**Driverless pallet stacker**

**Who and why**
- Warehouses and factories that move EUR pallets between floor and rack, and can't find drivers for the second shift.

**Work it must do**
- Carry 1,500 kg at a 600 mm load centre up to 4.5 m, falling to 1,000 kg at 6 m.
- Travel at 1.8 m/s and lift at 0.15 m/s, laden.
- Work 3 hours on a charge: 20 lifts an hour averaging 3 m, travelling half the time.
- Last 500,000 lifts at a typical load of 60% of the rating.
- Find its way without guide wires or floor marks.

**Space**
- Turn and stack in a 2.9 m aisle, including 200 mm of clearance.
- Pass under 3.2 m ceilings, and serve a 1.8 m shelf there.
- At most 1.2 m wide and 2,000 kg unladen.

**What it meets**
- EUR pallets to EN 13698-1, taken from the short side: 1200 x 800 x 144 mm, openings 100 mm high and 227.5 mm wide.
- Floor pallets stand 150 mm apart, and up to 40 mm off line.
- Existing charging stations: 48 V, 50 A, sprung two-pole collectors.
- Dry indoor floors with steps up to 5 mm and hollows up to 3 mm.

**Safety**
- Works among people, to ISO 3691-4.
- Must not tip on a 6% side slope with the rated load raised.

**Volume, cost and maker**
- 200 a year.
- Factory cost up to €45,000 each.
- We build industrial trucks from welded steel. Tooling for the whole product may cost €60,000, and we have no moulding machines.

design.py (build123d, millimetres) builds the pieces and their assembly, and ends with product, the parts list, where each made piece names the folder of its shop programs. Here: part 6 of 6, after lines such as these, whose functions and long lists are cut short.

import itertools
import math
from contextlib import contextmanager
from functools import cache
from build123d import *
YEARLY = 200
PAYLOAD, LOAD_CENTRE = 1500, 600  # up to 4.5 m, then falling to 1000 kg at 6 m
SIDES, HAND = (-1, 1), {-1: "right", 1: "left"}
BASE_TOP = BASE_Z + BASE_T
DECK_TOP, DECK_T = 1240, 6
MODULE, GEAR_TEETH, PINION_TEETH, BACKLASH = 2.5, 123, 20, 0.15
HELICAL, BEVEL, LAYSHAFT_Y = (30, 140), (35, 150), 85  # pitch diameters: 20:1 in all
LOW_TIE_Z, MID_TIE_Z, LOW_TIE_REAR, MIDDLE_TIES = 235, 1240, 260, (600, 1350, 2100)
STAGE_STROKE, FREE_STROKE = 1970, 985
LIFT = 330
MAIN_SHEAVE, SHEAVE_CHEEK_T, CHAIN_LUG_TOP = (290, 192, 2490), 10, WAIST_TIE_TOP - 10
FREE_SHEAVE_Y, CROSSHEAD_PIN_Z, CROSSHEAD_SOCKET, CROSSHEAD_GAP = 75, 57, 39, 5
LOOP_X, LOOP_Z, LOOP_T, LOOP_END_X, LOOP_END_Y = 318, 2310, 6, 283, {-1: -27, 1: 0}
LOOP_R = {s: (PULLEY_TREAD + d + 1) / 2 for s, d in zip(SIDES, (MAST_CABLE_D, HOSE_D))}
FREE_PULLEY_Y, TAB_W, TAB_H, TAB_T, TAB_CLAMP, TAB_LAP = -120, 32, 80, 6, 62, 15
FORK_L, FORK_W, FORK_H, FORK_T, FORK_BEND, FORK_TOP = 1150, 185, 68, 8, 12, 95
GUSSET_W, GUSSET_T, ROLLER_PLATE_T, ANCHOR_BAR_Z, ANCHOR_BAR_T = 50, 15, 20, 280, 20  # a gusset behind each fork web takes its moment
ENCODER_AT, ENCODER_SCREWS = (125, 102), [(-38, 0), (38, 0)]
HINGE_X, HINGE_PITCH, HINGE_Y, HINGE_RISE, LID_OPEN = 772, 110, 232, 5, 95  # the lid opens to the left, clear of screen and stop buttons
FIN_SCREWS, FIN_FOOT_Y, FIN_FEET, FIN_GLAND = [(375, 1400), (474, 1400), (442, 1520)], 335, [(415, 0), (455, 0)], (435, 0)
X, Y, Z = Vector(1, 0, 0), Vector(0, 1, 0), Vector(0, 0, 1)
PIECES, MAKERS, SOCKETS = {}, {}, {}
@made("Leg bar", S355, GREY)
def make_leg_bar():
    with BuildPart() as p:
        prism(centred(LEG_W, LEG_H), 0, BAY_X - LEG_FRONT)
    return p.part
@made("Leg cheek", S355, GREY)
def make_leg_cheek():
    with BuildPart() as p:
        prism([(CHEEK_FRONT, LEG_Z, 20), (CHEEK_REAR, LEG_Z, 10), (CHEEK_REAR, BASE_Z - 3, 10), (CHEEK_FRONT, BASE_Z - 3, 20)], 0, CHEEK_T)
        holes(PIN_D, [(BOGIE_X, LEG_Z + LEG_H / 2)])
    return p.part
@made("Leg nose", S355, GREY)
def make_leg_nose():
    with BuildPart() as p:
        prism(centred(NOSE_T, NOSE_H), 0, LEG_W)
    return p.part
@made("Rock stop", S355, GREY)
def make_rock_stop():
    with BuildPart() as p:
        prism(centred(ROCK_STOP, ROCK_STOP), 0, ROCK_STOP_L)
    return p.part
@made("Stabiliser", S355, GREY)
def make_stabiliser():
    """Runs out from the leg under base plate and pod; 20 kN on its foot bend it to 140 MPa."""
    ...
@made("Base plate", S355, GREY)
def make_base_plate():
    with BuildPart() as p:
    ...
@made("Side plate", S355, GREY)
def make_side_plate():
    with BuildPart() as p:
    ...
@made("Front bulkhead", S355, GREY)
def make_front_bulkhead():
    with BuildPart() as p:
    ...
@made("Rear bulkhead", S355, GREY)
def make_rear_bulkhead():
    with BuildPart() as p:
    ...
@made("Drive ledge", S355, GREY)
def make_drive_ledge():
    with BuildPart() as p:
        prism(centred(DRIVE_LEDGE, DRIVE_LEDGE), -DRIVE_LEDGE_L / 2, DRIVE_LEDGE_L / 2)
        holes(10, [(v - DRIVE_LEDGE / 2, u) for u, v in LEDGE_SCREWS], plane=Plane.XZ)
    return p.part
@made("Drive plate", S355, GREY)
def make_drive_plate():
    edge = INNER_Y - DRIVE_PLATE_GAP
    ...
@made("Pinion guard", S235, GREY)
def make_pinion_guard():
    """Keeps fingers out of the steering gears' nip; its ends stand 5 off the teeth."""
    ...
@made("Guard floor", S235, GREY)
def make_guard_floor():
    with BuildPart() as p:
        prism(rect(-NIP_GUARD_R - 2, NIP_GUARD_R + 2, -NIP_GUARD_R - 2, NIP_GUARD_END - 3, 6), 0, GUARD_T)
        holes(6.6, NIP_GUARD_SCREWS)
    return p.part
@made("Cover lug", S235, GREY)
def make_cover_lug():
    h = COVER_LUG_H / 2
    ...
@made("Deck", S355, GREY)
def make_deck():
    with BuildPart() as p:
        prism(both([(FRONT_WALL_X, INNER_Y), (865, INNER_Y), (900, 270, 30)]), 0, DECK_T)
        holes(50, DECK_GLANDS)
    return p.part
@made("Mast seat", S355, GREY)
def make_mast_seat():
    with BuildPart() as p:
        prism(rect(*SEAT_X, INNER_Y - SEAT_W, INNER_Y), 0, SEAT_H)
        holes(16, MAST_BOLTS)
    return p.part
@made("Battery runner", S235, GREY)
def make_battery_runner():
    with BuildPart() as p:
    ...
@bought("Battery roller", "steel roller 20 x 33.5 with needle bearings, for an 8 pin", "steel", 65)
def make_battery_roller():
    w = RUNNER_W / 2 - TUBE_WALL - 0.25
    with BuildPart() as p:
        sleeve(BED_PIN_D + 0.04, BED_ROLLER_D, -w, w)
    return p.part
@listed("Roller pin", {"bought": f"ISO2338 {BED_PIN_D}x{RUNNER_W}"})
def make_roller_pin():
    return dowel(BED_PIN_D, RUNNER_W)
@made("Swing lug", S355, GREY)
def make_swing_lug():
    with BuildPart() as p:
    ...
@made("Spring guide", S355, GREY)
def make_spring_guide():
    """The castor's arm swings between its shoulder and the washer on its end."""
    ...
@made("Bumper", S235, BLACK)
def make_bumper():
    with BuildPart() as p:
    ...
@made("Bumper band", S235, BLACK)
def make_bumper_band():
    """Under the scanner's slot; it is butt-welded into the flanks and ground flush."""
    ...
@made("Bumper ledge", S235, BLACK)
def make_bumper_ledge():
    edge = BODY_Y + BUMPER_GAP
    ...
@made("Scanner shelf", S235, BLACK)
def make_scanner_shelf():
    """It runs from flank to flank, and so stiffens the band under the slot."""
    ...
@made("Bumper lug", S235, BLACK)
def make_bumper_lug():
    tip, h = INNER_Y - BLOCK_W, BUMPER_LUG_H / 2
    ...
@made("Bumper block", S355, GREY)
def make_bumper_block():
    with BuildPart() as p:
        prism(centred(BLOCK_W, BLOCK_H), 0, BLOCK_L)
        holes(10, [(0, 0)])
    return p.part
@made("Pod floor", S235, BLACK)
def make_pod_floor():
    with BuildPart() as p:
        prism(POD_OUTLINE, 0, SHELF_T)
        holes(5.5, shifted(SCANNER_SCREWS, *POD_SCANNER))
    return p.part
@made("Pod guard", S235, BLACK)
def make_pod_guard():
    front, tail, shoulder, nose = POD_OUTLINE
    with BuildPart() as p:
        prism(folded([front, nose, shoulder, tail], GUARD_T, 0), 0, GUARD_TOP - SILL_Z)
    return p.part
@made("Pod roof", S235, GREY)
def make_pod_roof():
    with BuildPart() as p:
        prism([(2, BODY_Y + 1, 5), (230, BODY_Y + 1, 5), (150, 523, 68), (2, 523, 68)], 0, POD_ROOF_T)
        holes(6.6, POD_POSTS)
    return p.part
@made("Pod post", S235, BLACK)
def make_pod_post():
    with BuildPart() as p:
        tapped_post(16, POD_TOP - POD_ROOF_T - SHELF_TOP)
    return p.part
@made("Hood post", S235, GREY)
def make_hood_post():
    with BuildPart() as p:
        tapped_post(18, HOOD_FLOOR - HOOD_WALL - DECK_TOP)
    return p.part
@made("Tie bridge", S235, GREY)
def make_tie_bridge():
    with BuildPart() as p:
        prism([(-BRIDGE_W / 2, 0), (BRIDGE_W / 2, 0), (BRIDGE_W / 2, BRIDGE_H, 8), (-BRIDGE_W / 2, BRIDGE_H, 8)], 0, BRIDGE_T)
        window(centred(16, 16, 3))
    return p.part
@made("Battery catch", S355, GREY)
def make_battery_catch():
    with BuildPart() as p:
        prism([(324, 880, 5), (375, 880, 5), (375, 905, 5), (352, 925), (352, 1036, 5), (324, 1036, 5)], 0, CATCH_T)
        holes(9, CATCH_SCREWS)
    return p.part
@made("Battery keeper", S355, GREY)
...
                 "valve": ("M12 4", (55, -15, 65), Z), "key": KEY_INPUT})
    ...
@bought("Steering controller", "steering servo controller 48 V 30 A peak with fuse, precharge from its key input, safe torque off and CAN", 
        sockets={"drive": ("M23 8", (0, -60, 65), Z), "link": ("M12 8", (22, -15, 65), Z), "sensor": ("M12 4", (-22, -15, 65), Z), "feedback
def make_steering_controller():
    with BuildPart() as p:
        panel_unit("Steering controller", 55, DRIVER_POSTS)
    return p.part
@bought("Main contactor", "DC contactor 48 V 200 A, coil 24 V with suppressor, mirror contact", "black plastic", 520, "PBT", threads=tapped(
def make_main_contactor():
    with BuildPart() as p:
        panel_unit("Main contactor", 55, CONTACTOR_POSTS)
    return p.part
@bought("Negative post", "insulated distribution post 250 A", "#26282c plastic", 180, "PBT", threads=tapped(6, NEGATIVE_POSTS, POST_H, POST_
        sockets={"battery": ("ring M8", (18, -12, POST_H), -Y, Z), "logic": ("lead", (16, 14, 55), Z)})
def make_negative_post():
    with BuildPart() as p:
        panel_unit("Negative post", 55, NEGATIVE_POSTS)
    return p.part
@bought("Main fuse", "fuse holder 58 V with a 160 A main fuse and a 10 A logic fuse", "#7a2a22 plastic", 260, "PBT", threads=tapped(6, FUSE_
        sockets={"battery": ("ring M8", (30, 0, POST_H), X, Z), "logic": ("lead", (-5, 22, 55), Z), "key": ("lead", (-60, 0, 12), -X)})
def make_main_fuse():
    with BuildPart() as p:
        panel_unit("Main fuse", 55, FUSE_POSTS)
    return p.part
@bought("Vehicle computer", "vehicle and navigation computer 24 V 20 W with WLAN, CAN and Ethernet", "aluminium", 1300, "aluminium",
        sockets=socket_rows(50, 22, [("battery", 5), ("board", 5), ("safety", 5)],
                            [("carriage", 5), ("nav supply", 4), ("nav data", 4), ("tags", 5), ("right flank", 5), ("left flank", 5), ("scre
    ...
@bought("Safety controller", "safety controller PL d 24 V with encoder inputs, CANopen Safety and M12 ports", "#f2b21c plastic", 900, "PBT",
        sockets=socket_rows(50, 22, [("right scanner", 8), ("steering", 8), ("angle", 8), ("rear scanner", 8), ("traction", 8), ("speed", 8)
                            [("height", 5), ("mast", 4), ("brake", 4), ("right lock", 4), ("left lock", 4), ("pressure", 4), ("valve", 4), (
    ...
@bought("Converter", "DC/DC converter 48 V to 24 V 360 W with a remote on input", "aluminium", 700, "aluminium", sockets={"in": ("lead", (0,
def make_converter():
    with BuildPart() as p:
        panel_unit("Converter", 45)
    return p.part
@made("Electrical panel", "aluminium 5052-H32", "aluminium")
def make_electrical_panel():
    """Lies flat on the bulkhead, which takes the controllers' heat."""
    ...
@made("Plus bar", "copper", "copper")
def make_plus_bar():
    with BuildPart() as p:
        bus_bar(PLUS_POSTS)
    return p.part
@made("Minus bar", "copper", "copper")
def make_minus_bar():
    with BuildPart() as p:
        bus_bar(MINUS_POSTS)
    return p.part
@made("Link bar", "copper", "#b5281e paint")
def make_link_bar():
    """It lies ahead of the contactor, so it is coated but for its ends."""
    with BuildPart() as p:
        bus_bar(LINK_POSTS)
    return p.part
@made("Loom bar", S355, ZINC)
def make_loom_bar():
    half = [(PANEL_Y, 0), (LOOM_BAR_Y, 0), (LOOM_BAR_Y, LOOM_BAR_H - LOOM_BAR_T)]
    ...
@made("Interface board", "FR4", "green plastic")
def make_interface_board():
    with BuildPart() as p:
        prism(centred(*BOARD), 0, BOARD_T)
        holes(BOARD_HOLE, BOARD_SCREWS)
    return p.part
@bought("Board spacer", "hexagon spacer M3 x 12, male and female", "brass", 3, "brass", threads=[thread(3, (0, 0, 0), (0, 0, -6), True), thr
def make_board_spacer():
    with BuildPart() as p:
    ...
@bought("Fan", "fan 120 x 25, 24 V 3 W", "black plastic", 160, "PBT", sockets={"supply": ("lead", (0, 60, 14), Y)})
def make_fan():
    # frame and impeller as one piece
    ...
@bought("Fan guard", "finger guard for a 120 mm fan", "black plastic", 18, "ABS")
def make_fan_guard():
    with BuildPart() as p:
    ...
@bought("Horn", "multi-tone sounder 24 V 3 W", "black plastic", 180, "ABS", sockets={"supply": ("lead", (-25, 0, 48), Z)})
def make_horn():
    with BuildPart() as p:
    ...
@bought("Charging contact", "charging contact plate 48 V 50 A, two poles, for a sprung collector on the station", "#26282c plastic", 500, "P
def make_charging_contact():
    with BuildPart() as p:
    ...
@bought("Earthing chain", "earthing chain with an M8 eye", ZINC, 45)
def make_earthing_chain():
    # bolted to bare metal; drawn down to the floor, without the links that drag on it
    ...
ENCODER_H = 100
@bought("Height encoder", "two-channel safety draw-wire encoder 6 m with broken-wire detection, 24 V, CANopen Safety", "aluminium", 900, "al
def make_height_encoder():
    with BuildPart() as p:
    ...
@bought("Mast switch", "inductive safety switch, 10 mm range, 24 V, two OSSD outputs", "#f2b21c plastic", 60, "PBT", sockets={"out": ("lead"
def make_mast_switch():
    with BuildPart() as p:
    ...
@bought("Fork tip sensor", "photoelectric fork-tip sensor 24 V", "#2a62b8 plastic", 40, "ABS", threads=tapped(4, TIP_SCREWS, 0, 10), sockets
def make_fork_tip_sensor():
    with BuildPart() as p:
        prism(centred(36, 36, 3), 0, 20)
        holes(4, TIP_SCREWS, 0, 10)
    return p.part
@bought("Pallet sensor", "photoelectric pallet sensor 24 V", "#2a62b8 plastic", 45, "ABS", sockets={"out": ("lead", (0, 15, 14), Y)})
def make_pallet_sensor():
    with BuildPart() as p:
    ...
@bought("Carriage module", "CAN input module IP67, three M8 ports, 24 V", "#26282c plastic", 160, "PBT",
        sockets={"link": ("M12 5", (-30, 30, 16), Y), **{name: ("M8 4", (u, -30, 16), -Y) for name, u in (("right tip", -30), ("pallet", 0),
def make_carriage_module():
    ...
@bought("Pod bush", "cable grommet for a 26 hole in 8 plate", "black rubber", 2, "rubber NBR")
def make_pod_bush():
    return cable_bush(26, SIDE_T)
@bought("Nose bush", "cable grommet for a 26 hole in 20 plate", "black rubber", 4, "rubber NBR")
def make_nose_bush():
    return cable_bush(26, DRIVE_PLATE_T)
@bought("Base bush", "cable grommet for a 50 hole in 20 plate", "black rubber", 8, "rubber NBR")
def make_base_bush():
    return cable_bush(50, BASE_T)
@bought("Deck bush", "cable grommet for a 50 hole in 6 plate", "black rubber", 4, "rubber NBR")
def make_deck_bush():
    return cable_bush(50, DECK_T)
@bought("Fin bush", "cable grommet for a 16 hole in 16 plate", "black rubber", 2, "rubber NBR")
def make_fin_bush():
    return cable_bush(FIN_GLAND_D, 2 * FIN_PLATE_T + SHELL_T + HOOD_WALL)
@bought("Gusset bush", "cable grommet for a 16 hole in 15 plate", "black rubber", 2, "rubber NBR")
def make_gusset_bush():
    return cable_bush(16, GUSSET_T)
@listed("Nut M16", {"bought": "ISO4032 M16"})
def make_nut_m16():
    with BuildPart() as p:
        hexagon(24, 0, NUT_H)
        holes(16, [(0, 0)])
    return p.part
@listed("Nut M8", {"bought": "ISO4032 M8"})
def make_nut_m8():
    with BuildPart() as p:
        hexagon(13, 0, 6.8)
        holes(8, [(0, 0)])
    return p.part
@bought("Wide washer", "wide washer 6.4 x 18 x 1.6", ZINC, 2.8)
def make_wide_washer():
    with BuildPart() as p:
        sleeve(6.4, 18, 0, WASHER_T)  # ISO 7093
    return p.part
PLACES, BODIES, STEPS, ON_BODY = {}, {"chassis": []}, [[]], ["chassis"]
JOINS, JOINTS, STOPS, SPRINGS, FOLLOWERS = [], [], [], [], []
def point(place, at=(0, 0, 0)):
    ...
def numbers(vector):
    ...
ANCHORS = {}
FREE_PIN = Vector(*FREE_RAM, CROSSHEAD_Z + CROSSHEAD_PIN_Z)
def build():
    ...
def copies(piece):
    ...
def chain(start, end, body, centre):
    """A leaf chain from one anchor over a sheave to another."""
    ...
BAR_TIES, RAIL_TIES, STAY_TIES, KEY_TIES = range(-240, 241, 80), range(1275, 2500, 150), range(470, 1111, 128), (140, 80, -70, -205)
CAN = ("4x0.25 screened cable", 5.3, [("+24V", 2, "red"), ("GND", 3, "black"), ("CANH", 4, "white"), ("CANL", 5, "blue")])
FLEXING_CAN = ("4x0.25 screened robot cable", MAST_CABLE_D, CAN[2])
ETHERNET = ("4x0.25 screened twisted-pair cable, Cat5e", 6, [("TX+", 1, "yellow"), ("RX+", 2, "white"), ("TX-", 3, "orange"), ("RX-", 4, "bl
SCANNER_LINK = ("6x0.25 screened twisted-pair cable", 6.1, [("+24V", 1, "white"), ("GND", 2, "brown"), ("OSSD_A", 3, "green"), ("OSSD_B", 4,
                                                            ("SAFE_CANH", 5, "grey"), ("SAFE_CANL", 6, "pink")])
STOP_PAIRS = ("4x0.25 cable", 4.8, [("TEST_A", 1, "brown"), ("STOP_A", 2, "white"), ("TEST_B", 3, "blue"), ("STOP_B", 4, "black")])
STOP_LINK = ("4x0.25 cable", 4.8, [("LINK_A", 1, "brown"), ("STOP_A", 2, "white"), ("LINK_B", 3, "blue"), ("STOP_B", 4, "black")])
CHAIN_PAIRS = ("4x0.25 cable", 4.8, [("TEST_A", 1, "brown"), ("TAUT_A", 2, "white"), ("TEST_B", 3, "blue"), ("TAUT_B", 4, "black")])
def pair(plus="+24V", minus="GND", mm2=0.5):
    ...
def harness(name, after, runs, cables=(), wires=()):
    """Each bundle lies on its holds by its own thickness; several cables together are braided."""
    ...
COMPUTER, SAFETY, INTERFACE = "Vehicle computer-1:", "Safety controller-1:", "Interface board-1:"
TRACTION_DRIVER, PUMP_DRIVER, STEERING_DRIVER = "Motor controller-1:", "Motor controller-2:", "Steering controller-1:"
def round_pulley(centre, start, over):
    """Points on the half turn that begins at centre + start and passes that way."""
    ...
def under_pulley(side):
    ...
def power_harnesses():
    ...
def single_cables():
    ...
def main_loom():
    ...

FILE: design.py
def mast_loom():
    ports = ("carriage", "nav supply", "nav data", "tags", "right flank", "left flank")
    runs = [["mast deck -300", (770, -360, 1150), "mast 640", "mast 460", (345, -322, 1145), *(f"rail {z}" for z in RAIL_TIES), (320, -310, 2600), (365, -312, 2635), "right corner", "right top"],
            ["right top", (421, 0, 2622), "left top", "left corner"],
            ["right top", (425, -45, 2665), "head plate"], ["right top", (455, -80, 2628), (505, -55, 2635), "boom 560", "boom 770"],
            ["head plate", "Navigation scanner-1:supply"], ["head plate", "Navigation scanner-1:data"],
            ["boom 560", (605, -45, 2605), (545, -15, 2585), "head post", (535, 0, 2440), "Tag receiver-1:link"],
            ["boom 770", (810, -85, 2610), (760, -145, 2545), "Safety scanner-4:right"], ["boom 770", (850, -36, 2610), "Line lamp-1:supply"],
            *[run for s, hand in HAND.items() for run in (
                [f"{hand} corner", (370, s * 340, 2614), f"{hand} lamp"], [f"{hand} lamp", (262, s * 375, 2615), (242, s * 405, 2585), f"Line lamp-{2 + (s > 0)}:supply"],
                [f"{hand} lamp", (262, s * 385, 2615), (300, s * 400, 2585), (356, s * 390, 2530), f"{hand} flank", f"Flank sensor-{1 + (s > 0)}:link"])],
            ["rail 2175", (LOOP_X, -235, 2395), "Cable clamp-4", *under_pulley(-1), "Cable clamp-3", *(f"stay {z}" for z in STAY_TIES),
             (*STAGE_GLAND, MID_TIE_Z), "Cable clamp-1", *round_pulley(FREE_PIN + Y * FREE_PULLEY_Y, X * LOOP_R[-1], Z), "Cable clamp-2",
             (72, FREE_PULLEY_Y, LIFT + 306), (36, FREE_PULLEY_Y, LIFT + 400), (36, -75, LIFT + 505), "Carriage module-1:link"],
            [INTERFACE + "J6", (760, 115, 1190), "mast deck 40", "mast deck -140", "mast deck -300"], [SAFETY + "curtain", "mast deck -140"],
            *[[COMPUTER + port, "mast deck -300"] for port in ports],
            ["Chain switch-1:contacts", (480, 200, 2280), "chain", (455, 200, 2625), "left top"], [SAFETY + "chain", "mast deck -140"]]
    return harness("Mast loom", "@left lamp", runs, [
        (pair(), COMPUTER + "nav supply", "Navigation scanner-1:supply", 0.4), (ETHERNET, COMPUTER + "nav data", "Navigation scanner-1:data", 0.01),
        (CAN, COMPUTER + "tags", "Tag receiver-1:link", 0.1), (SCANNER_LINK, SAFETY + "curtain", "Safety scanner-4:right", 0.2),
        *[(CAN, f"{COMPUTER}{hand} flank", f"Flank sensor-{1 + (s > 0)}:link", 0.15) for s, hand in HAND.items()],
        *[(pair("+24V_OUT", "LAMPS"), INTERFACE + "J6", f"Line lamp-{k}:supply", 0.4) for k in (1, 2, 3)],
        (FLEXING_CAN, COMPUTER + "carriage", "Carriage module-1:link", 0.15), (CHAIN_PAIRS, SAFETY + "chain", "Chain switch-1:contacts", 0.02)])


def hood_looms():
    screen_stop, right_stop, left_stop = "Stop button-1:contacts", "Stop box-1:contacts", "Stop box-2:contacts"
    yield harness("Hood loom", "@screen arm", [
        ["arm", (423, 0, 1507), (400, 0, 1450), (400, 0, 1260), (410, -35, 1205), "hood", (470, -280, 1205), (560, -350, 1163), "hood slot", (725, -330, 1195), "hood deck"],
        ["Touch screen-1:link", "arm"], [screen_stop, (556, -55, 1555), (535, -8, 1535), "arm"], ["Reset button-1:contacts", (556, -55, 1515), (535, -8, 1525), "arm"],
        *[[end, "hood deck"] for end in (COMPUTER + "screen", SAFETY + "screen stop", SAFETY + "reset")]],
        [(CAN, COMPUTER + "screen", "Touch screen-1:link", 0.35), (pair("+24V", "RESET"), SAFETY + "reset", "Reset button-1:contacts", 0.02),
         (STOP_PAIRS, SAFETY + "screen stop", screen_stop, 0.02)])
    fins = {s: [f"LED board-{1 + (s > 0)}:J1", (FIN_GLAND[0], s * 325, 1425), (FIN_GLAND[0], s * FIN_FOOT_Y, 1354), (FIN_GLAND[0], s * 315, DECK_TOP)] for s in SIDES}
    fuse, keyed = "Main fuse-1:key", ["Key switch-1:contacts", "Converter-1:key", *(driver + "key" for driver in (PUMP_DRIVER, TRACTION_DRIVER, STEERING_DRIVER))]
    yield harness("Fin loom", "Fin bush-2", [fins[-1] + [(480, -260, 1180), "fin near", "fin far", (550, 330, 1170), "fin slot", (695, 340, 1195), "fin deck", INTERFACE + "J4"],
                                        fins[1] + [(500, 350, 1170), "fin slot"], ["fin deck", INTERFACE + "J5"],
                                        ["Key switch-1:contacts", (500, 140, 1205), "fin far"], ["fin deck", (715, 225, 1165), "Converter-1:key"],
                                        ["fin deck", (690, 215, 1150), (655, 160, 1065), (612, 160, 1005), *(f"key {y}" for y in KEY_TIES)], [fuse, f"key {KEY_TIES[0]}"],
                                        *[[f"key {y}", end] for y, end in zip(KEY_TIES[1:], keyed[2:])],
                                        [left_stop, "left stop rail", (160, 355, 1215), "left stop wall", (500, 366, 1160), "fin slot"], ["fin deck", (750, 120, 1195), SAFETY + "mast stop"],
                                        [right_stop, "right stop rail", (160, -355, 1215), "right stop wall", (420, -350, 1155), (500, -265, 1155), "fin near"]],
                  [*[(pair("+24V_OUT>+24V", f"FIN_{hand}>FIN", 0.25), f"{INTERFACE}J{4 + k}", f"LED board-{1 + k}:J1", 0.1) for k, hand in enumerate("RL")],
                   (STOP_PAIRS, SAFETY + "mast stop", left_stop, 0.02), (STOP_LINK, left_stop, right_stop, 0.02)],
                  [("+48V", fuse + ".1", keyed[0] + ".2", "1 mm2", "red", 3), *[("KEY", a + ".1", b + ".1", "1 mm2", "orange", 3) for a, b in zip(keyed, keyed[1:])]])


def harnesses():
    return [*power_harnesses(), *single_cables(), main_loom(), mast_loom(), *hood_looms()]


# the free length of each stretch between two holds, run by run
FREE_LENGTHS = {
    "Battery lead": [280, 175, 455],
    "Charging lead": [405, 290, 255, 80, 145],
    "Traction phase U": [370],
    "Pump phase U": [365],
    "Traction phase V": [370],
    "Pump phase V": [325],
    "Traction phase W": [380],
    "Pump phase W": [295],
    "Converter feed": [240, 240, 85],
    "Board feed": [100],
    "Steering cable": [540],
    "Safety feed": [215],
    "Safety link": [175],
    "Pendant cord": [120, 525],
    "Pallet sensor lead": [245],
    "Right tip lead": [110, 965, 390],
    "Left tip lead": [110, 965, 390],
    "Right lift hose": [545, 400, 290, 355, 415, 290],
    "Left lift hose": [490, 165, 360, 415, 290],
    "Free lift hose": [355, 2336],
    "Main loom": [220, 365, 365, 270, 190, 205, 81, 81, 81, 81, 81, 83, 205, 190, 270, 365, 365, 220, 240, 165, 165, 235, 325, 605, 185, 295, 115, 340, 115, 310, 225,
                  260, 470, 320, 230, 315, 245, 260, 290, 385, 350, 175, 175, 315, 210, 290, 460, 225, 130, 175, 215, 230, 240, 165, 135, 150, 175, 190, 185, 250, 235,
                  130, 165, 170, 160, 165, 175, 245, 165, 185, 170, 160, 245, 235, 160, 170, 175, 210, 170],
    "Mast loom": [250, 190, 280, 155, 155, 155, 155, 155, 155, 155, 155, 260, 155, 270, 155, 190, 185, 220, 85, 84, 215, 140, 250, 195, 310, 160, 340, 105, 150, 160, 340,
                  105, 385, 2368, 145, 135, 135, 135, 135, 135, 250, 1506, 400, 255, 190, 165, 170, 170, 165, 175, 185, 200, 215, 355, 155, 180],
    "Hood loom": [475, 395, 250, 42, 190, 180, 125, 210, 235],
    "Fin loom": [480, 365, 255, 180, 165, 495, 150, 155, 180, 315, 65, 165, 165, 95, 75, 80, 80, 85, 275, 360, 300, 85, 275, 405],
}


if __name__ == "__main__":
    build()
    assembly = Compound(children=[
        *copies("Base plate"),  # Base plate
        *copies("Tie bridge"),  # Tie bridge
        *copies("Leg bar"),  # Leg bar
        *copies("Leg cheek"),  # Leg cheek
        *copies("Leg nose"),  # Leg nose
        *copies("Rock stop"),  # Rock stop
        *copies("Front bulkhead"),  # Front bulkhead
        *copies("Rear bulkhead"),  # Rear bulkhead
        *copies("Swing lug"),  # Swing lug
        *copies("Drive ledge"),  # Drive ledge
        *copies("Side plate"),  # Side plate
        *copies("Mast seat"),  # Mast seat
        *copies("Bumper block"),  # Bumper block
        *copies("Stabiliser"),  # Stabiliser
        *copies("Pod floor"),  # Pod floor
        *copies("Pod post"),  # Pod post
        *copies("Pod guard"),  # Pod guard
        *copies("Deck"),  # Deck
        *copies("Hood post"),  # Hood post
        *copies("Fin bracket"),  # Fin bracket
        *copies("Cover lug"),  # Cover lug
        *copies("Base bush"),  # Base bush
        *copies("Deck bush"),  # Deck bush
        *copies("Pod bush"),  # Pod bush
        *copies("Bogie link"),  # Bogie link
        *copies("Wheel axle"),  # Wheel axle
        *copies("Axle spacer"),  # Axle spacer
        *copies("Load wheel"),  # Load wheel
        *copies("Wheel bearing outer"),  # Wheel bearing outer
        *copies("Wheel bearing inner"),  # Wheel bearing inner
        *copies("Roll pin"),  # Roll pin
        *copies("Bogie pin"),  # Bogie pin
        *copies("End washer"),  # End washer
        *copies("Button screw M8x16"),  # Button screw M8x16
        *copies("Safety scanner"),  # Safety scanner
        *copies("Scanner optics"),  # Scanner optics
        *copies("Cap screw M5x12"),  # Cap screw M5x12
        *copies("Pod roof"),  # Pod roof
        *copies("Button screw M6x20"),  # Button screw M6x20
        *copies("Earthing chain"),  # Earthing chain
        *copies("Cap screw M8x16"),  # Cap screw M8x16
        *copies("Battery runner"),  # Battery runner
        *copies("Battery roller"),  # Battery roller
        *copies("Roller pin"),  # Roller pin
        *copies("Button screw M6x16"),  # Button screw M6x16
        *copies("Drive plate"),  # Drive plate
        *copies("Spring guide"),  # Spring guide
        *copies("Nose bush"),  # Nose bush
        *copies("Gearbox housing"),  # Gearbox housing
        *copies("Gearbox input"),  # Gearbox input
        *copies("Gearbox layshaft"),  # Gearbox layshaft
        *copies("Gearbox output"),  # Gearbox output
        *copies("Drive rim"),  # Drive rim
        *copies("Drive tyre"),  # Drive tyre
        *copies("Cap screw M12x30"),  # Cap screw M12x30
        *copies("Steering gear"),  # Steering gear
        *copies("Cap screw M6x12"),  # Cap screw M6x12
        *copies("Slewing inner ring"),  # Slewing inner ring
        *copies("Slewing outer ring"),  # Slewing outer ring
        *copies("Cap screw M10x60"),  # Cap screw M10x60
        *copies("Cap screw M12x40"),  # Cap screw M12x40
        *copies("Zero switch"),  # Zero switch
        *copies("Steering motor"),  # Steering motor
        *copies("Steering shaft"),  # Steering shaft
        *copies("Steering pinion"),  # Steering pinion
        *copies("Cap screw M8x25"),  # Cap screw M8x25
        *copies("Pinion guard"),  # Pinion guard
        *copies("Guard floor"),  # Guard floor
        *copies("Cap screw M6x90"),  # Cap screw M6x90
        *copies("Traction motor"),  # Traction motor
        *copies("Traction rotor"),  # Traction rotor
        *copies("Cap screw M10x30"),  # Cap screw M10x30
        *copies("Brake"),  # Brake
        *copies("Brake disc"),  # Brake disc
        *copies("Cap screw M6x60"),  # Cap screw M6x60
        *copies("Cap screw M10x40"),  # Cap screw M10x40
        *copies("Lock cylinder"),  # Lock cylinder
        *copies("Lock plunger"),  # Lock plunger
        *copies("Castor spring"),  # Castor spring
        *copies("Swing arm"),  # Swing arm
        *copies("Swing hub"),  # Swing hub
        *copies("Swing bush"),  # Swing bush
        *copies("Lock buffer"),  # Lock buffer
        *copies("Swing pin"),  # Swing pin
        *copies("Castor plate"),  # Castor plate
        *copies("Castor fork"),  # Castor fork
        *copies("Castor wheel"),  # Castor wheel
        *copies("Bumper"),  # Bumper
        *copies("Bumper band"),  # Bumper band
        *copies("Scanner shelf"),  # Scanner shelf
        *copies("Bumper lug"),  # Bumper lug
        *copies("Bumper ledge"),  # Bumper ledge
        *copies("Charging contact"),  # Charging contact
        *copies("Electrical panel"),  # Electrical panel
        *copies("Steering controller"),  # Steering controller
        *copies("Motor controller"),  # Motor controller
        *copies("Main contactor"),  # Main contactor
        *copies("Negative post"),  # Negative post
        *copies("Main fuse"),  # Main fuse
        *copies("Vehicle computer"),  # Vehicle computer
        *copies("Safety controller"),  # Safety controller
        *copies("Converter"),  # Converter
        *copies("Plus bar"),  # Plus bar
        *copies("Minus bar"),  # Minus bar
        *copies("Link bar"),  # Link bar
        *copies("Board spacer"),  # Board spacer
        *copies("Interface board"),  # Interface board
        *copies("Cap screw M3x6"),  # Cap screw M3x6
        *copies("Loom bar"),  # Loom bar
        *copies("Fan"),  # Fan
        *copies("Fan guard"),  # Fan guard
        *copies("Cap screw M4x35"),  # Cap screw M4x35
        *copies("Horn"),  # Horn
        *copies("Cap screw M5x16"),  # Cap screw M5x16
        *copies("Rubber mount"),  # Rubber mount
        *copies("Oil tank"),  # Oil tank
        *copies("Gear pump"),  # Gear pump
        *copies("Pump motor"),  # Pump motor
        *copies("Manifold"),  # Manifold
        *copies("Manifold ring"),  # Manifold ring
        *copies("Cap screw M8x70"),  # Cap screw M8x70
        *copies("Lowering valve"),  # Lowering valve
        *copies("Cartridge ring"),  # Cartridge ring
        *copies("Nose ring"),  # Nose ring
        *copies("Relief valve"),  # Relief valve
        *copies("Holding valve"),  # Holding valve
        *copies("Check valve"),  # Check valve
        *copies("Check ring"),  # Check ring
        *copies("Hose nipple"),  # Hose nipple
        *copies("Pressure sensor"),  # Pressure sensor
        *copies("Cap screw M8x12"),  # Cap screw M8x12
        *copies("Mast switch"),  # Mast switch
        *copies("Mast dowel"),  # Mast dowel
        *copies("Mast foot"),  # Mast foot
        *copies("Down stop"),  # Down stop
        *copies("Fixed rail"),  # Fixed rail
        *copies("Stop plate"),  # Stop plate
        *copies("Waist tie"),  # Waist tie
        *copies("Switch post"),  # Switch post
        *copies("Top tie"),  # Top tie
        *copies("Chain lug"),  # Chain lug
        *copies("Cable rail"),  # Cable rail
        *copies("Cylinder bracket"),  # Cylinder bracket
        *copies("Mast lug"),  # Mast lug
        *copies("Rail tab"),  # Rail tab
        *copies("Chain anchor"),  # Chain anchor
        *copies("Nut M16"),  # Nut M16
        *copies("Main cylinder base"),  # Main cylinder base
        *copies("Main barrel"),  # Main barrel
        *copies("Main cylinder head"),  # Main cylinder head
        *copies("Main rod"),  # Main rod
        *copies("Main piston"),  # Main piston
        *copies("Cap screw M12x35"),  # Cap screw M12x35
        *copies("Main gland"),  # Main gland
        *copies("Gland ring"),  # Gland ring
        *copies("Rod seal"),  # Rod seal
        *copies("Main wiper"),  # Main wiper
        *copies("Hose elbow"),  # Hose elbow
        *copies("Bleed plug"),  # Bleed plug
        *copies("Barrel packer"),  # Barrel packer
        *copies("Main U-bolt"),  # Main U-bolt
        *copies("Nut M8"),  # Nut M8
        *copies("Middle top tie"),  # Middle top tie
        *copies("Sheave cheek"),  # Sheave cheek
        *copies("Stage rail"),  # Stage rail
        *copies("Middle foot tie"),  # Middle foot tie
        *copies("Middle tie"),  # Middle tie
        *copies("Pulley post"),  # Pulley post
        *copies("Roller stub"),  # Roller stub
        *copies("Roller inner ring"),  # Roller inner ring
        *copies("Mast roller"),  # Mast roller
        *copies("Pad shim"),  # Pad shim
        *copies("Thrust pad"),  # Thrust pad
        *copies("Sunk screw M6x16"),  # Sunk screw M6x16
        *copies("Sheave"),  # Sheave
        *copies("Sheave bearing outer"),  # Sheave bearing outer
        *copies("Sheave bearing inner"),  # Sheave bearing inner
        *copies("Sheave spacer"),  # Sheave spacer
        *copies("Sheave pin"),  # Sheave pin
        *copies("Inner foot tie"),  # Inner foot tie
        *copies("Inner middle tie"),  # Inner middle tie
        *copies("Cable stay"),  # Cable stay
        *copies("Inner top tie"),  # Inner top tie
        *copies("Clamp tab"),  # Clamp tab
        *copies("Rail stop"),  # Rail stop
        *copies("Button screw M8x20"),  # Button screw M8x20
        *copies("Free cylinder base"),  # Free cylinder base
        *copies("Free barrel"),  # Free barrel
        *copies("Free cylinder head"),  # Free cylinder head
        *copies("Free rod"),  # Free rod
        *copies("Free piston"),  # Free piston
        *copies("Free gland"),  # Free gland
        *copies("Free gland ring"),  # Free gland ring
        *copies("Free rod seal"),  # Free rod seal
        *copies("Free wiper"),  # Free wiper
        *copies("Free U-bolt"),  # Free U-bolt
        *copies("Cable clamp"),  # Cable clamp
        *copies("Cap screw M5x25"),  # Cap screw M5x25
        *copies("Crosshead"),  # Crosshead
        *copies("Pulley spacer"),  # Pulley spacer
        *copies("Pulley"),  # Pulley
        *copies("Crosshead pin"),  # Crosshead pin
        *copies("Chain keeper"),  # Chain keeper
        *copies("Cap screw M8x65"),  # Cap screw M8x65
        *copies("Carriage plate"),  # Carriage plate
        *copies("Carriage top bar"),  # Carriage top bar
        *copies("Carriage side bar"),  # Carriage side bar
        *copies("Fork"),  # Fork
        *copies("Cable tube"),  # Cable tube
        *copies("Fork rib"),  # Fork rib
        *copies("Fork nose"),  # Fork nose
        *copies("Heel gusset"),  # Heel gusset
        *copies("Heel bar"),  # Heel bar
        *copies("Roller plate"),  # Roller plate
        *copies("Anchor plate"),  # Anchor plate
        *copies("Pallet sensor"),  # Pallet sensor
        *copies("Carriage module"),  # Carriage module
        *copies("Gusset bush"),  # Gusset bush
        *copies("Fork tip sensor"),  # Fork tip sensor
        *copies("Sunk screw M4x16"),  # Sunk screw M4x16
        *copies("Cap screw M10x12"),  # Cap screw M10x12
        *copies("Anchor beam"),  # Anchor beam
        *copies("Cap screw M12x80"),  # Cap screw M12x80
        *copies("Long elbow"),  # Long elbow
        *copies("Pulley pin"),  # Pulley pin
        *copies("Pulley slider"),  # Pulley slider
        *copies("Spring sleeve"),  # Spring sleeve
        *copies("Tension spring"),  # Tension spring
        *copies("Button screw M8x35"),  # Button screw M8x35
        *copies("Cap screw M12x65"),  # Cap screw M12x65
        *copies("Chain switch"),  # Chain switch
        *copies("Loop bracket"),  # Loop bracket
        *copies("Cap screw M8x20"),  # Cap screw M8x20
        *copies("Hose clamp"),  # Hose clamp
        *copies("Cap screw M16x40"),  # Cap screw M16x40
        *copies("Mast shim"),  # Mast shim
        *copies("Thick washer"),  # Thick washer
        *copies("Cap screw M16x55"),  # Cap screw M16x55
        *copies("Stop box"),  # Stop box
        *copies("Stop knob"),  # Stop knob
        *copies("Cap screw M4x12"),  # Cap screw M4x12
        *copies("Height encoder"),  # Height encoder
        *copies("Head post"),  # Head post
        *copies("Head foot"),  # Head foot
        *copies("Post cheek"),  # Post cheek
        *copies("Head boom"),  # Head boom
        *copies("Curtain bracket"),  # Curtain bracket
        *copies("Lamp hanger"),  # Lamp hanger
        *copies("Head plate"),  # Head plate
        *copies("Receiver arm"),  # Receiver arm
        *copies("Navigation scanner"),  # Navigation scanner
        *copies("Navigation window"),  # Navigation window
        *copies("Lamp yoke"),  # Lamp yoke
        *copies("Line lamp"),  # Line lamp
        *copies("Line lens"),  # Line lens

        *copies("Tag receiver"),  # Tag receiver
        *copies("Receiver dome"),  # Receiver dome
        *copies("Cap screw M10x25"),  # Cap screw M10x25
        *copies("Lamp plate"),  # Lamp plate
        *copies("Flank sensor"),  # Flank sensor
        *copies("Cap screw M10x20"),  # Cap screw M10x20
        *copies("Battery"),  # Battery
        *copies("Battery catch"),  # Battery catch
        *copies("Battery keeper"),  # Battery keeper
        *copies("Hood"),  # Hood
        *copies("Cord grommet"),  # Cord grommet
        *copies("Key switch"),  # Key switch
        *copies("Button nut"),  # Button nut
        *copies("Hinge strip"),  # Hinge strip
        *copies("Right fin"),  # Right fin
        *copies("Fin plate"),  # Fin plate
        *copies("Fin bush"),  # Fin bush
        *copies("Left fin"),  # Left fin
        *copies("Wide washer"),  # Wide washer
        *copies("Mast guard"),  # Mast guard
        *copies("Guard angle"),  # Guard angle
        *copies("Button screw M6x12"),  # Button screw M6x12
        *copies("Arm foot"),  # Arm foot
        *copies("Screen arm"),  # Screen arm
        *copies("Screen back"),  # Screen back
        *copies("Pendant"),  # Pendant
        *copies("Pendant coil"),  # Pendant coil
        *copies("Lid"),  # Lid
        *copies("Hinge flap"),  # Hinge flap
        *copies("Hinge leaf"),  # Hinge leaf
        *copies("Button screw M4x12"),  # Button screw M4x12
        *copies("Screen housing"),  # Screen housing
        *copies("Screen post"),  # Screen post
        *copies("Display post"),  # Display post
        *copies("Touch screen"),  # Touch screen
        *copies("Tapping screw 4.2x13"),  # Tapping screw 4.2x13
        *copies("Stop collar"),  # Stop collar
        *copies("Stop button"),  # Stop button
        *copies("Reset button"),  # Reset button
        *copies("Tapping screw 4.8x16"),  # Tapping screw 4.8x16
        *copies("Light guide"),  # Light guide
        *copies("Right fin cap"),  # Right fin cap
        *copies("Fin post"),  # Fin post
        *copies("Board post"),  # Board post
        *copies("LED board"),  # LED board
        *copies("Tapping screw 2.9x9.5"),  # Tapping screw 2.9x9.5
        *copies("Left fin cap"),  # Left fin cap
        *copies("Body cover"),  # Body cover
        *copies("Side trim"),  # Side trim
        *copies("Cover magnet"),  # Cover magnet
        *copies("Head cowl"),  # Head cowl
        *copies("Cowl post"),  # Cowl post
        *copies("Pallet"),  # Pallet
    ])

    TRACTION_RATIO = HELICAL[1] / HELICAL[0] * BEVEL[1] / BEVEL[0]
    product = {
        "name": "Autonomous pallet stacker",
        "yearly": YEARLY,

        "pieces": PIECES,
        "bodies": BODIES,
        "joins": JOINS,  # welds are MIG; machine screws and glands get medium thread locker, which is not listed as a join
        "joints": JOINTS,
        "stops": [*STOPS,
                  {"joint": "middle stage", "at": 0, "between": ["Main piston-1", "Main cylinder base-1"]},
                  {"joint": "middle stage", "at": STAGE_STROKE, "between": ["Main piston-1", "Main gland-1"]},
                  {"joint": "free lift", "at": -LIFT / 2, "between": ["Free piston-1", "Free cylinder base-1"]},
                  {"joint": "free lift", "at": FREE_STROKE - LIFT / 2, "between": ["Free piston-1", "Free gland-1"]},
                  {"joint": "carriage", "at": -LIFT, "between": ["Roller plate-1", "Down stop-1"]},
                  {"joint": "inner stage", "at": 0, "between": ["Stage rail-3", "Down stop-1"]},
                  {"joint": "lid", "at": 0, "between": ["Lid-1", "Hood-1"]},
                  {"joint": "lid", "at": LID_OPEN, "between": ["Hinge flap-1", "Hinge leaf-1"]}],
        "springs": SPRINGS,
        "followers": FOLLOWERS,
        "couples": [{"follows": "steering pinion", "drive": "steering", "ratio": -GEAR_TEETH / PINION_TEETH, "between": ["Steering pinion-1", "Steering gear-1"]},
                    {"follows": "layshaft", "drive": "traction", "ratio": BEVEL[1] / BEVEL[0], "between": ["Gearbox layshaft-1", "Gearbox output-1"], "unit": True},
                    {"follows": "traction rotor", "drive": "layshaft", "ratio": -HELICAL[1] / HELICAL[0], "between": ["Gearbox input-1", "Gearbox layshaft-1"], "unit": True},
                    {"follows": "inner stage", "drive": "middle stage", "ratio": 1, "cable": True},
                    {"follows": "carriage", "drive": "free lift", "ratio": 2, "cable": True}],
        "drives": [{"joint": "traction", "by": ["Traction motor-1", "Traction rotor-1"], "rated": 137, "peak": 435, "speed": 990, "brake": True, "with": "steering"},
                   {"joint": "steering", "by": ["Steering motor-1", "Steering shaft-1"], "rated": 230, "peak": 460, "speed": 84},
                   # Rated: what the 4.5 kW pump gives at this speed (175 bar and 12.1 or 12.8 l/min). Peak: the relief valve's 190 bar.
                   # The rams have no brake: the check valve and the holding valve, both seated, hold them
                   {"joint": "free lift", "by": ["Free cylinder base-1", "Free rod-1"], "rated": 41500, "peak": 45100, "speed": 85, "brake": True},
                   {"joint": "middle stage", "by": ["Main barrel-1", "Main rod-1"], "rated": 44000, "peak": 47700, "speed": 85, "brake": True}],
        "tools": [{"on": "Fork-1", "at": [-LOAD_CENTRE, 0, LIFT + FORK_TOP], "payload_kg": PAYLOAD}],
        "rolls": {"along": [1, 0, 0], "driven_by": "traction",
                  "wheels": [["traction", "Drive tyre-1"],
                             *[[f"{hand} castor {twin} wheel", f"Castor wheel-{k + 1}"] for k, (hand, twin) in enumerate(itertools.product(HAND.values(), ("inner", "outer")))],
                             *[[f"{hand} wheel", f"Load wheel-{k + 1}"] for k, hand in enumerate(("right front", "right rear", "left front", "left rear"))]]},
        # 48 V, 140 A when it lifts and creeps: battery, battery lead, 160 A fuse, contactor, bus bars, three controllers. Charging, 50 A: side contact, charging lead, the battery's own fuse and contactor.
        # Key, 48 V, 3 A: 10 A fuse, key switch, and by the fin loom the converter's on input and the controllers' key inputs. These feed their logic
        #   and precharge their DC links; the contactor closes only when all three report a charged link and its mirror contact has shown it open.
        # 24 V, 8.7 A of 15: 10 A fuse, converter, interface board, and from its fuses computer (2.2 A on 4), safety controller with all its outputs (5 A on a 7.5 A blade fuse),
        #   lamps, fins, horn and fan (1.5 A on 3). 5 V: on the board.
        # Traction motor, 60 A, 190 peak: motor controller 1, traction phases; its sensor bearing by the main loom.
        # Pump motor, 112 A, 160 peak: motor controller 2, pump phases; its sensor bearing, and the lowering valve on the current-controlled valve driver, by the main loom.
        # Steering motor, 8 A, 20 peak: steering controller, steering cable; its encoder and the zero switch by the main loom.
        # Safety controller, by the main loom: its own two-channel inputs for speed, steering angle, fork height, mast down and load pressure; the low scanners;
        #   brake, holding valve, castor locks, contactor and safe torque off. Curtain scanner and chain switch by the mast loom; the screen's stop and reset buttons by the hood loom;
        #   the mast's two stops, in series, by the fin loom; pendant by its cord.
        #   It stops the pump at 110% of the load for that height. A stop drops contactor, brake, holding valve and all torque; the castor locks shut only once the truck stands.
        #   It shuts the holding valve when a chain goes slack: by the chain switch while the mast is out, by the load pressure in free lift.
        #   Over each scanner's safe bus pair it picks one of 27 monitoring cases: 2 directions x 4 speeds x 3 steering sectors, and pallet, rack and charger.
        # Computer: battery by the main loom; navigation, tags, flank sensors and carriage module by the mast loom; screen by the hood loom.
        # Interface board: horn and fan by the main loom, line lamps by the mast loom, fins by the fin loom.
        # Under "cables": the height encoder's wire, and four leaf chains BL534 (49 kN against 9), which are drawn as round cords
        "cables": [*[chain(ANCHORS["fixed", s], ANCHORS["beam", s], "middle stage", Vector(MAIN_SHEAVE[0], s * MAIN_SHEAVE[1], MAIN_SHEAVE[2])) for s in SIDES],
                   *[chain(ANCHORS["inner", s], ANCHORS["carriage", s], "free lift", FREE_PIN + Y * s * FREE_SHEAVE_Y) for s in SIDES],
                   {"d": 1, "finish": "steel", "through": [["chassis", [*ENCODER_AT, BASE_TOP + ENCODER_H], [0, 0, 1]], ["carriage", [*ENCODER_AT, LIFT + ANCHOR_BAR_Z], [0, 0, 1]]]}],
        "harnesses": harnesses(),  # the three oil hoses stand here too
        "order": STEPS[0],
        "carries": [{"on": ["Fork-1", "Fork-2"], "newtons": PAYLOAD * 9.81}],
        "spec": {"grams": 1600000, "volts": 48,
                 # the manifold's gallery joins both outlets; oil reaches the free lift through the left main cylinder
                 "flows": [{"of": "oil", "bar": 190, **{word: numbers(point(place, mouth)) for word, place in zip(("in", "out"), places)}}
                           for places, mouth in ((PLACES["Hose nipple"], (0, 0, 34)), (PLACES["Hose elbow"][1:], (ELBOW_LEG - 2, 0, ELBOW_REACH)))]},
        "show": [{"move": {"traction": -450}, "seconds": 1.5},
                 {"move": {"free lift": FREE_STROKE - LIFT / 2}, "seconds": 1.5},
                 {"move": {"middle stage": 1000}, "seconds": 1.5},
                 {"move": {"middle stage": 0}, "seconds": 1},
                 {"move": {"free lift": 0}, "seconds": 1},
                 {"move": {"traction": 0}, "seconds": 1},
                 {"move": {"steering": 90}, "seconds": 0.7},
                 {"move": {"steering": 0}, "seconds": 0.7}],
    }
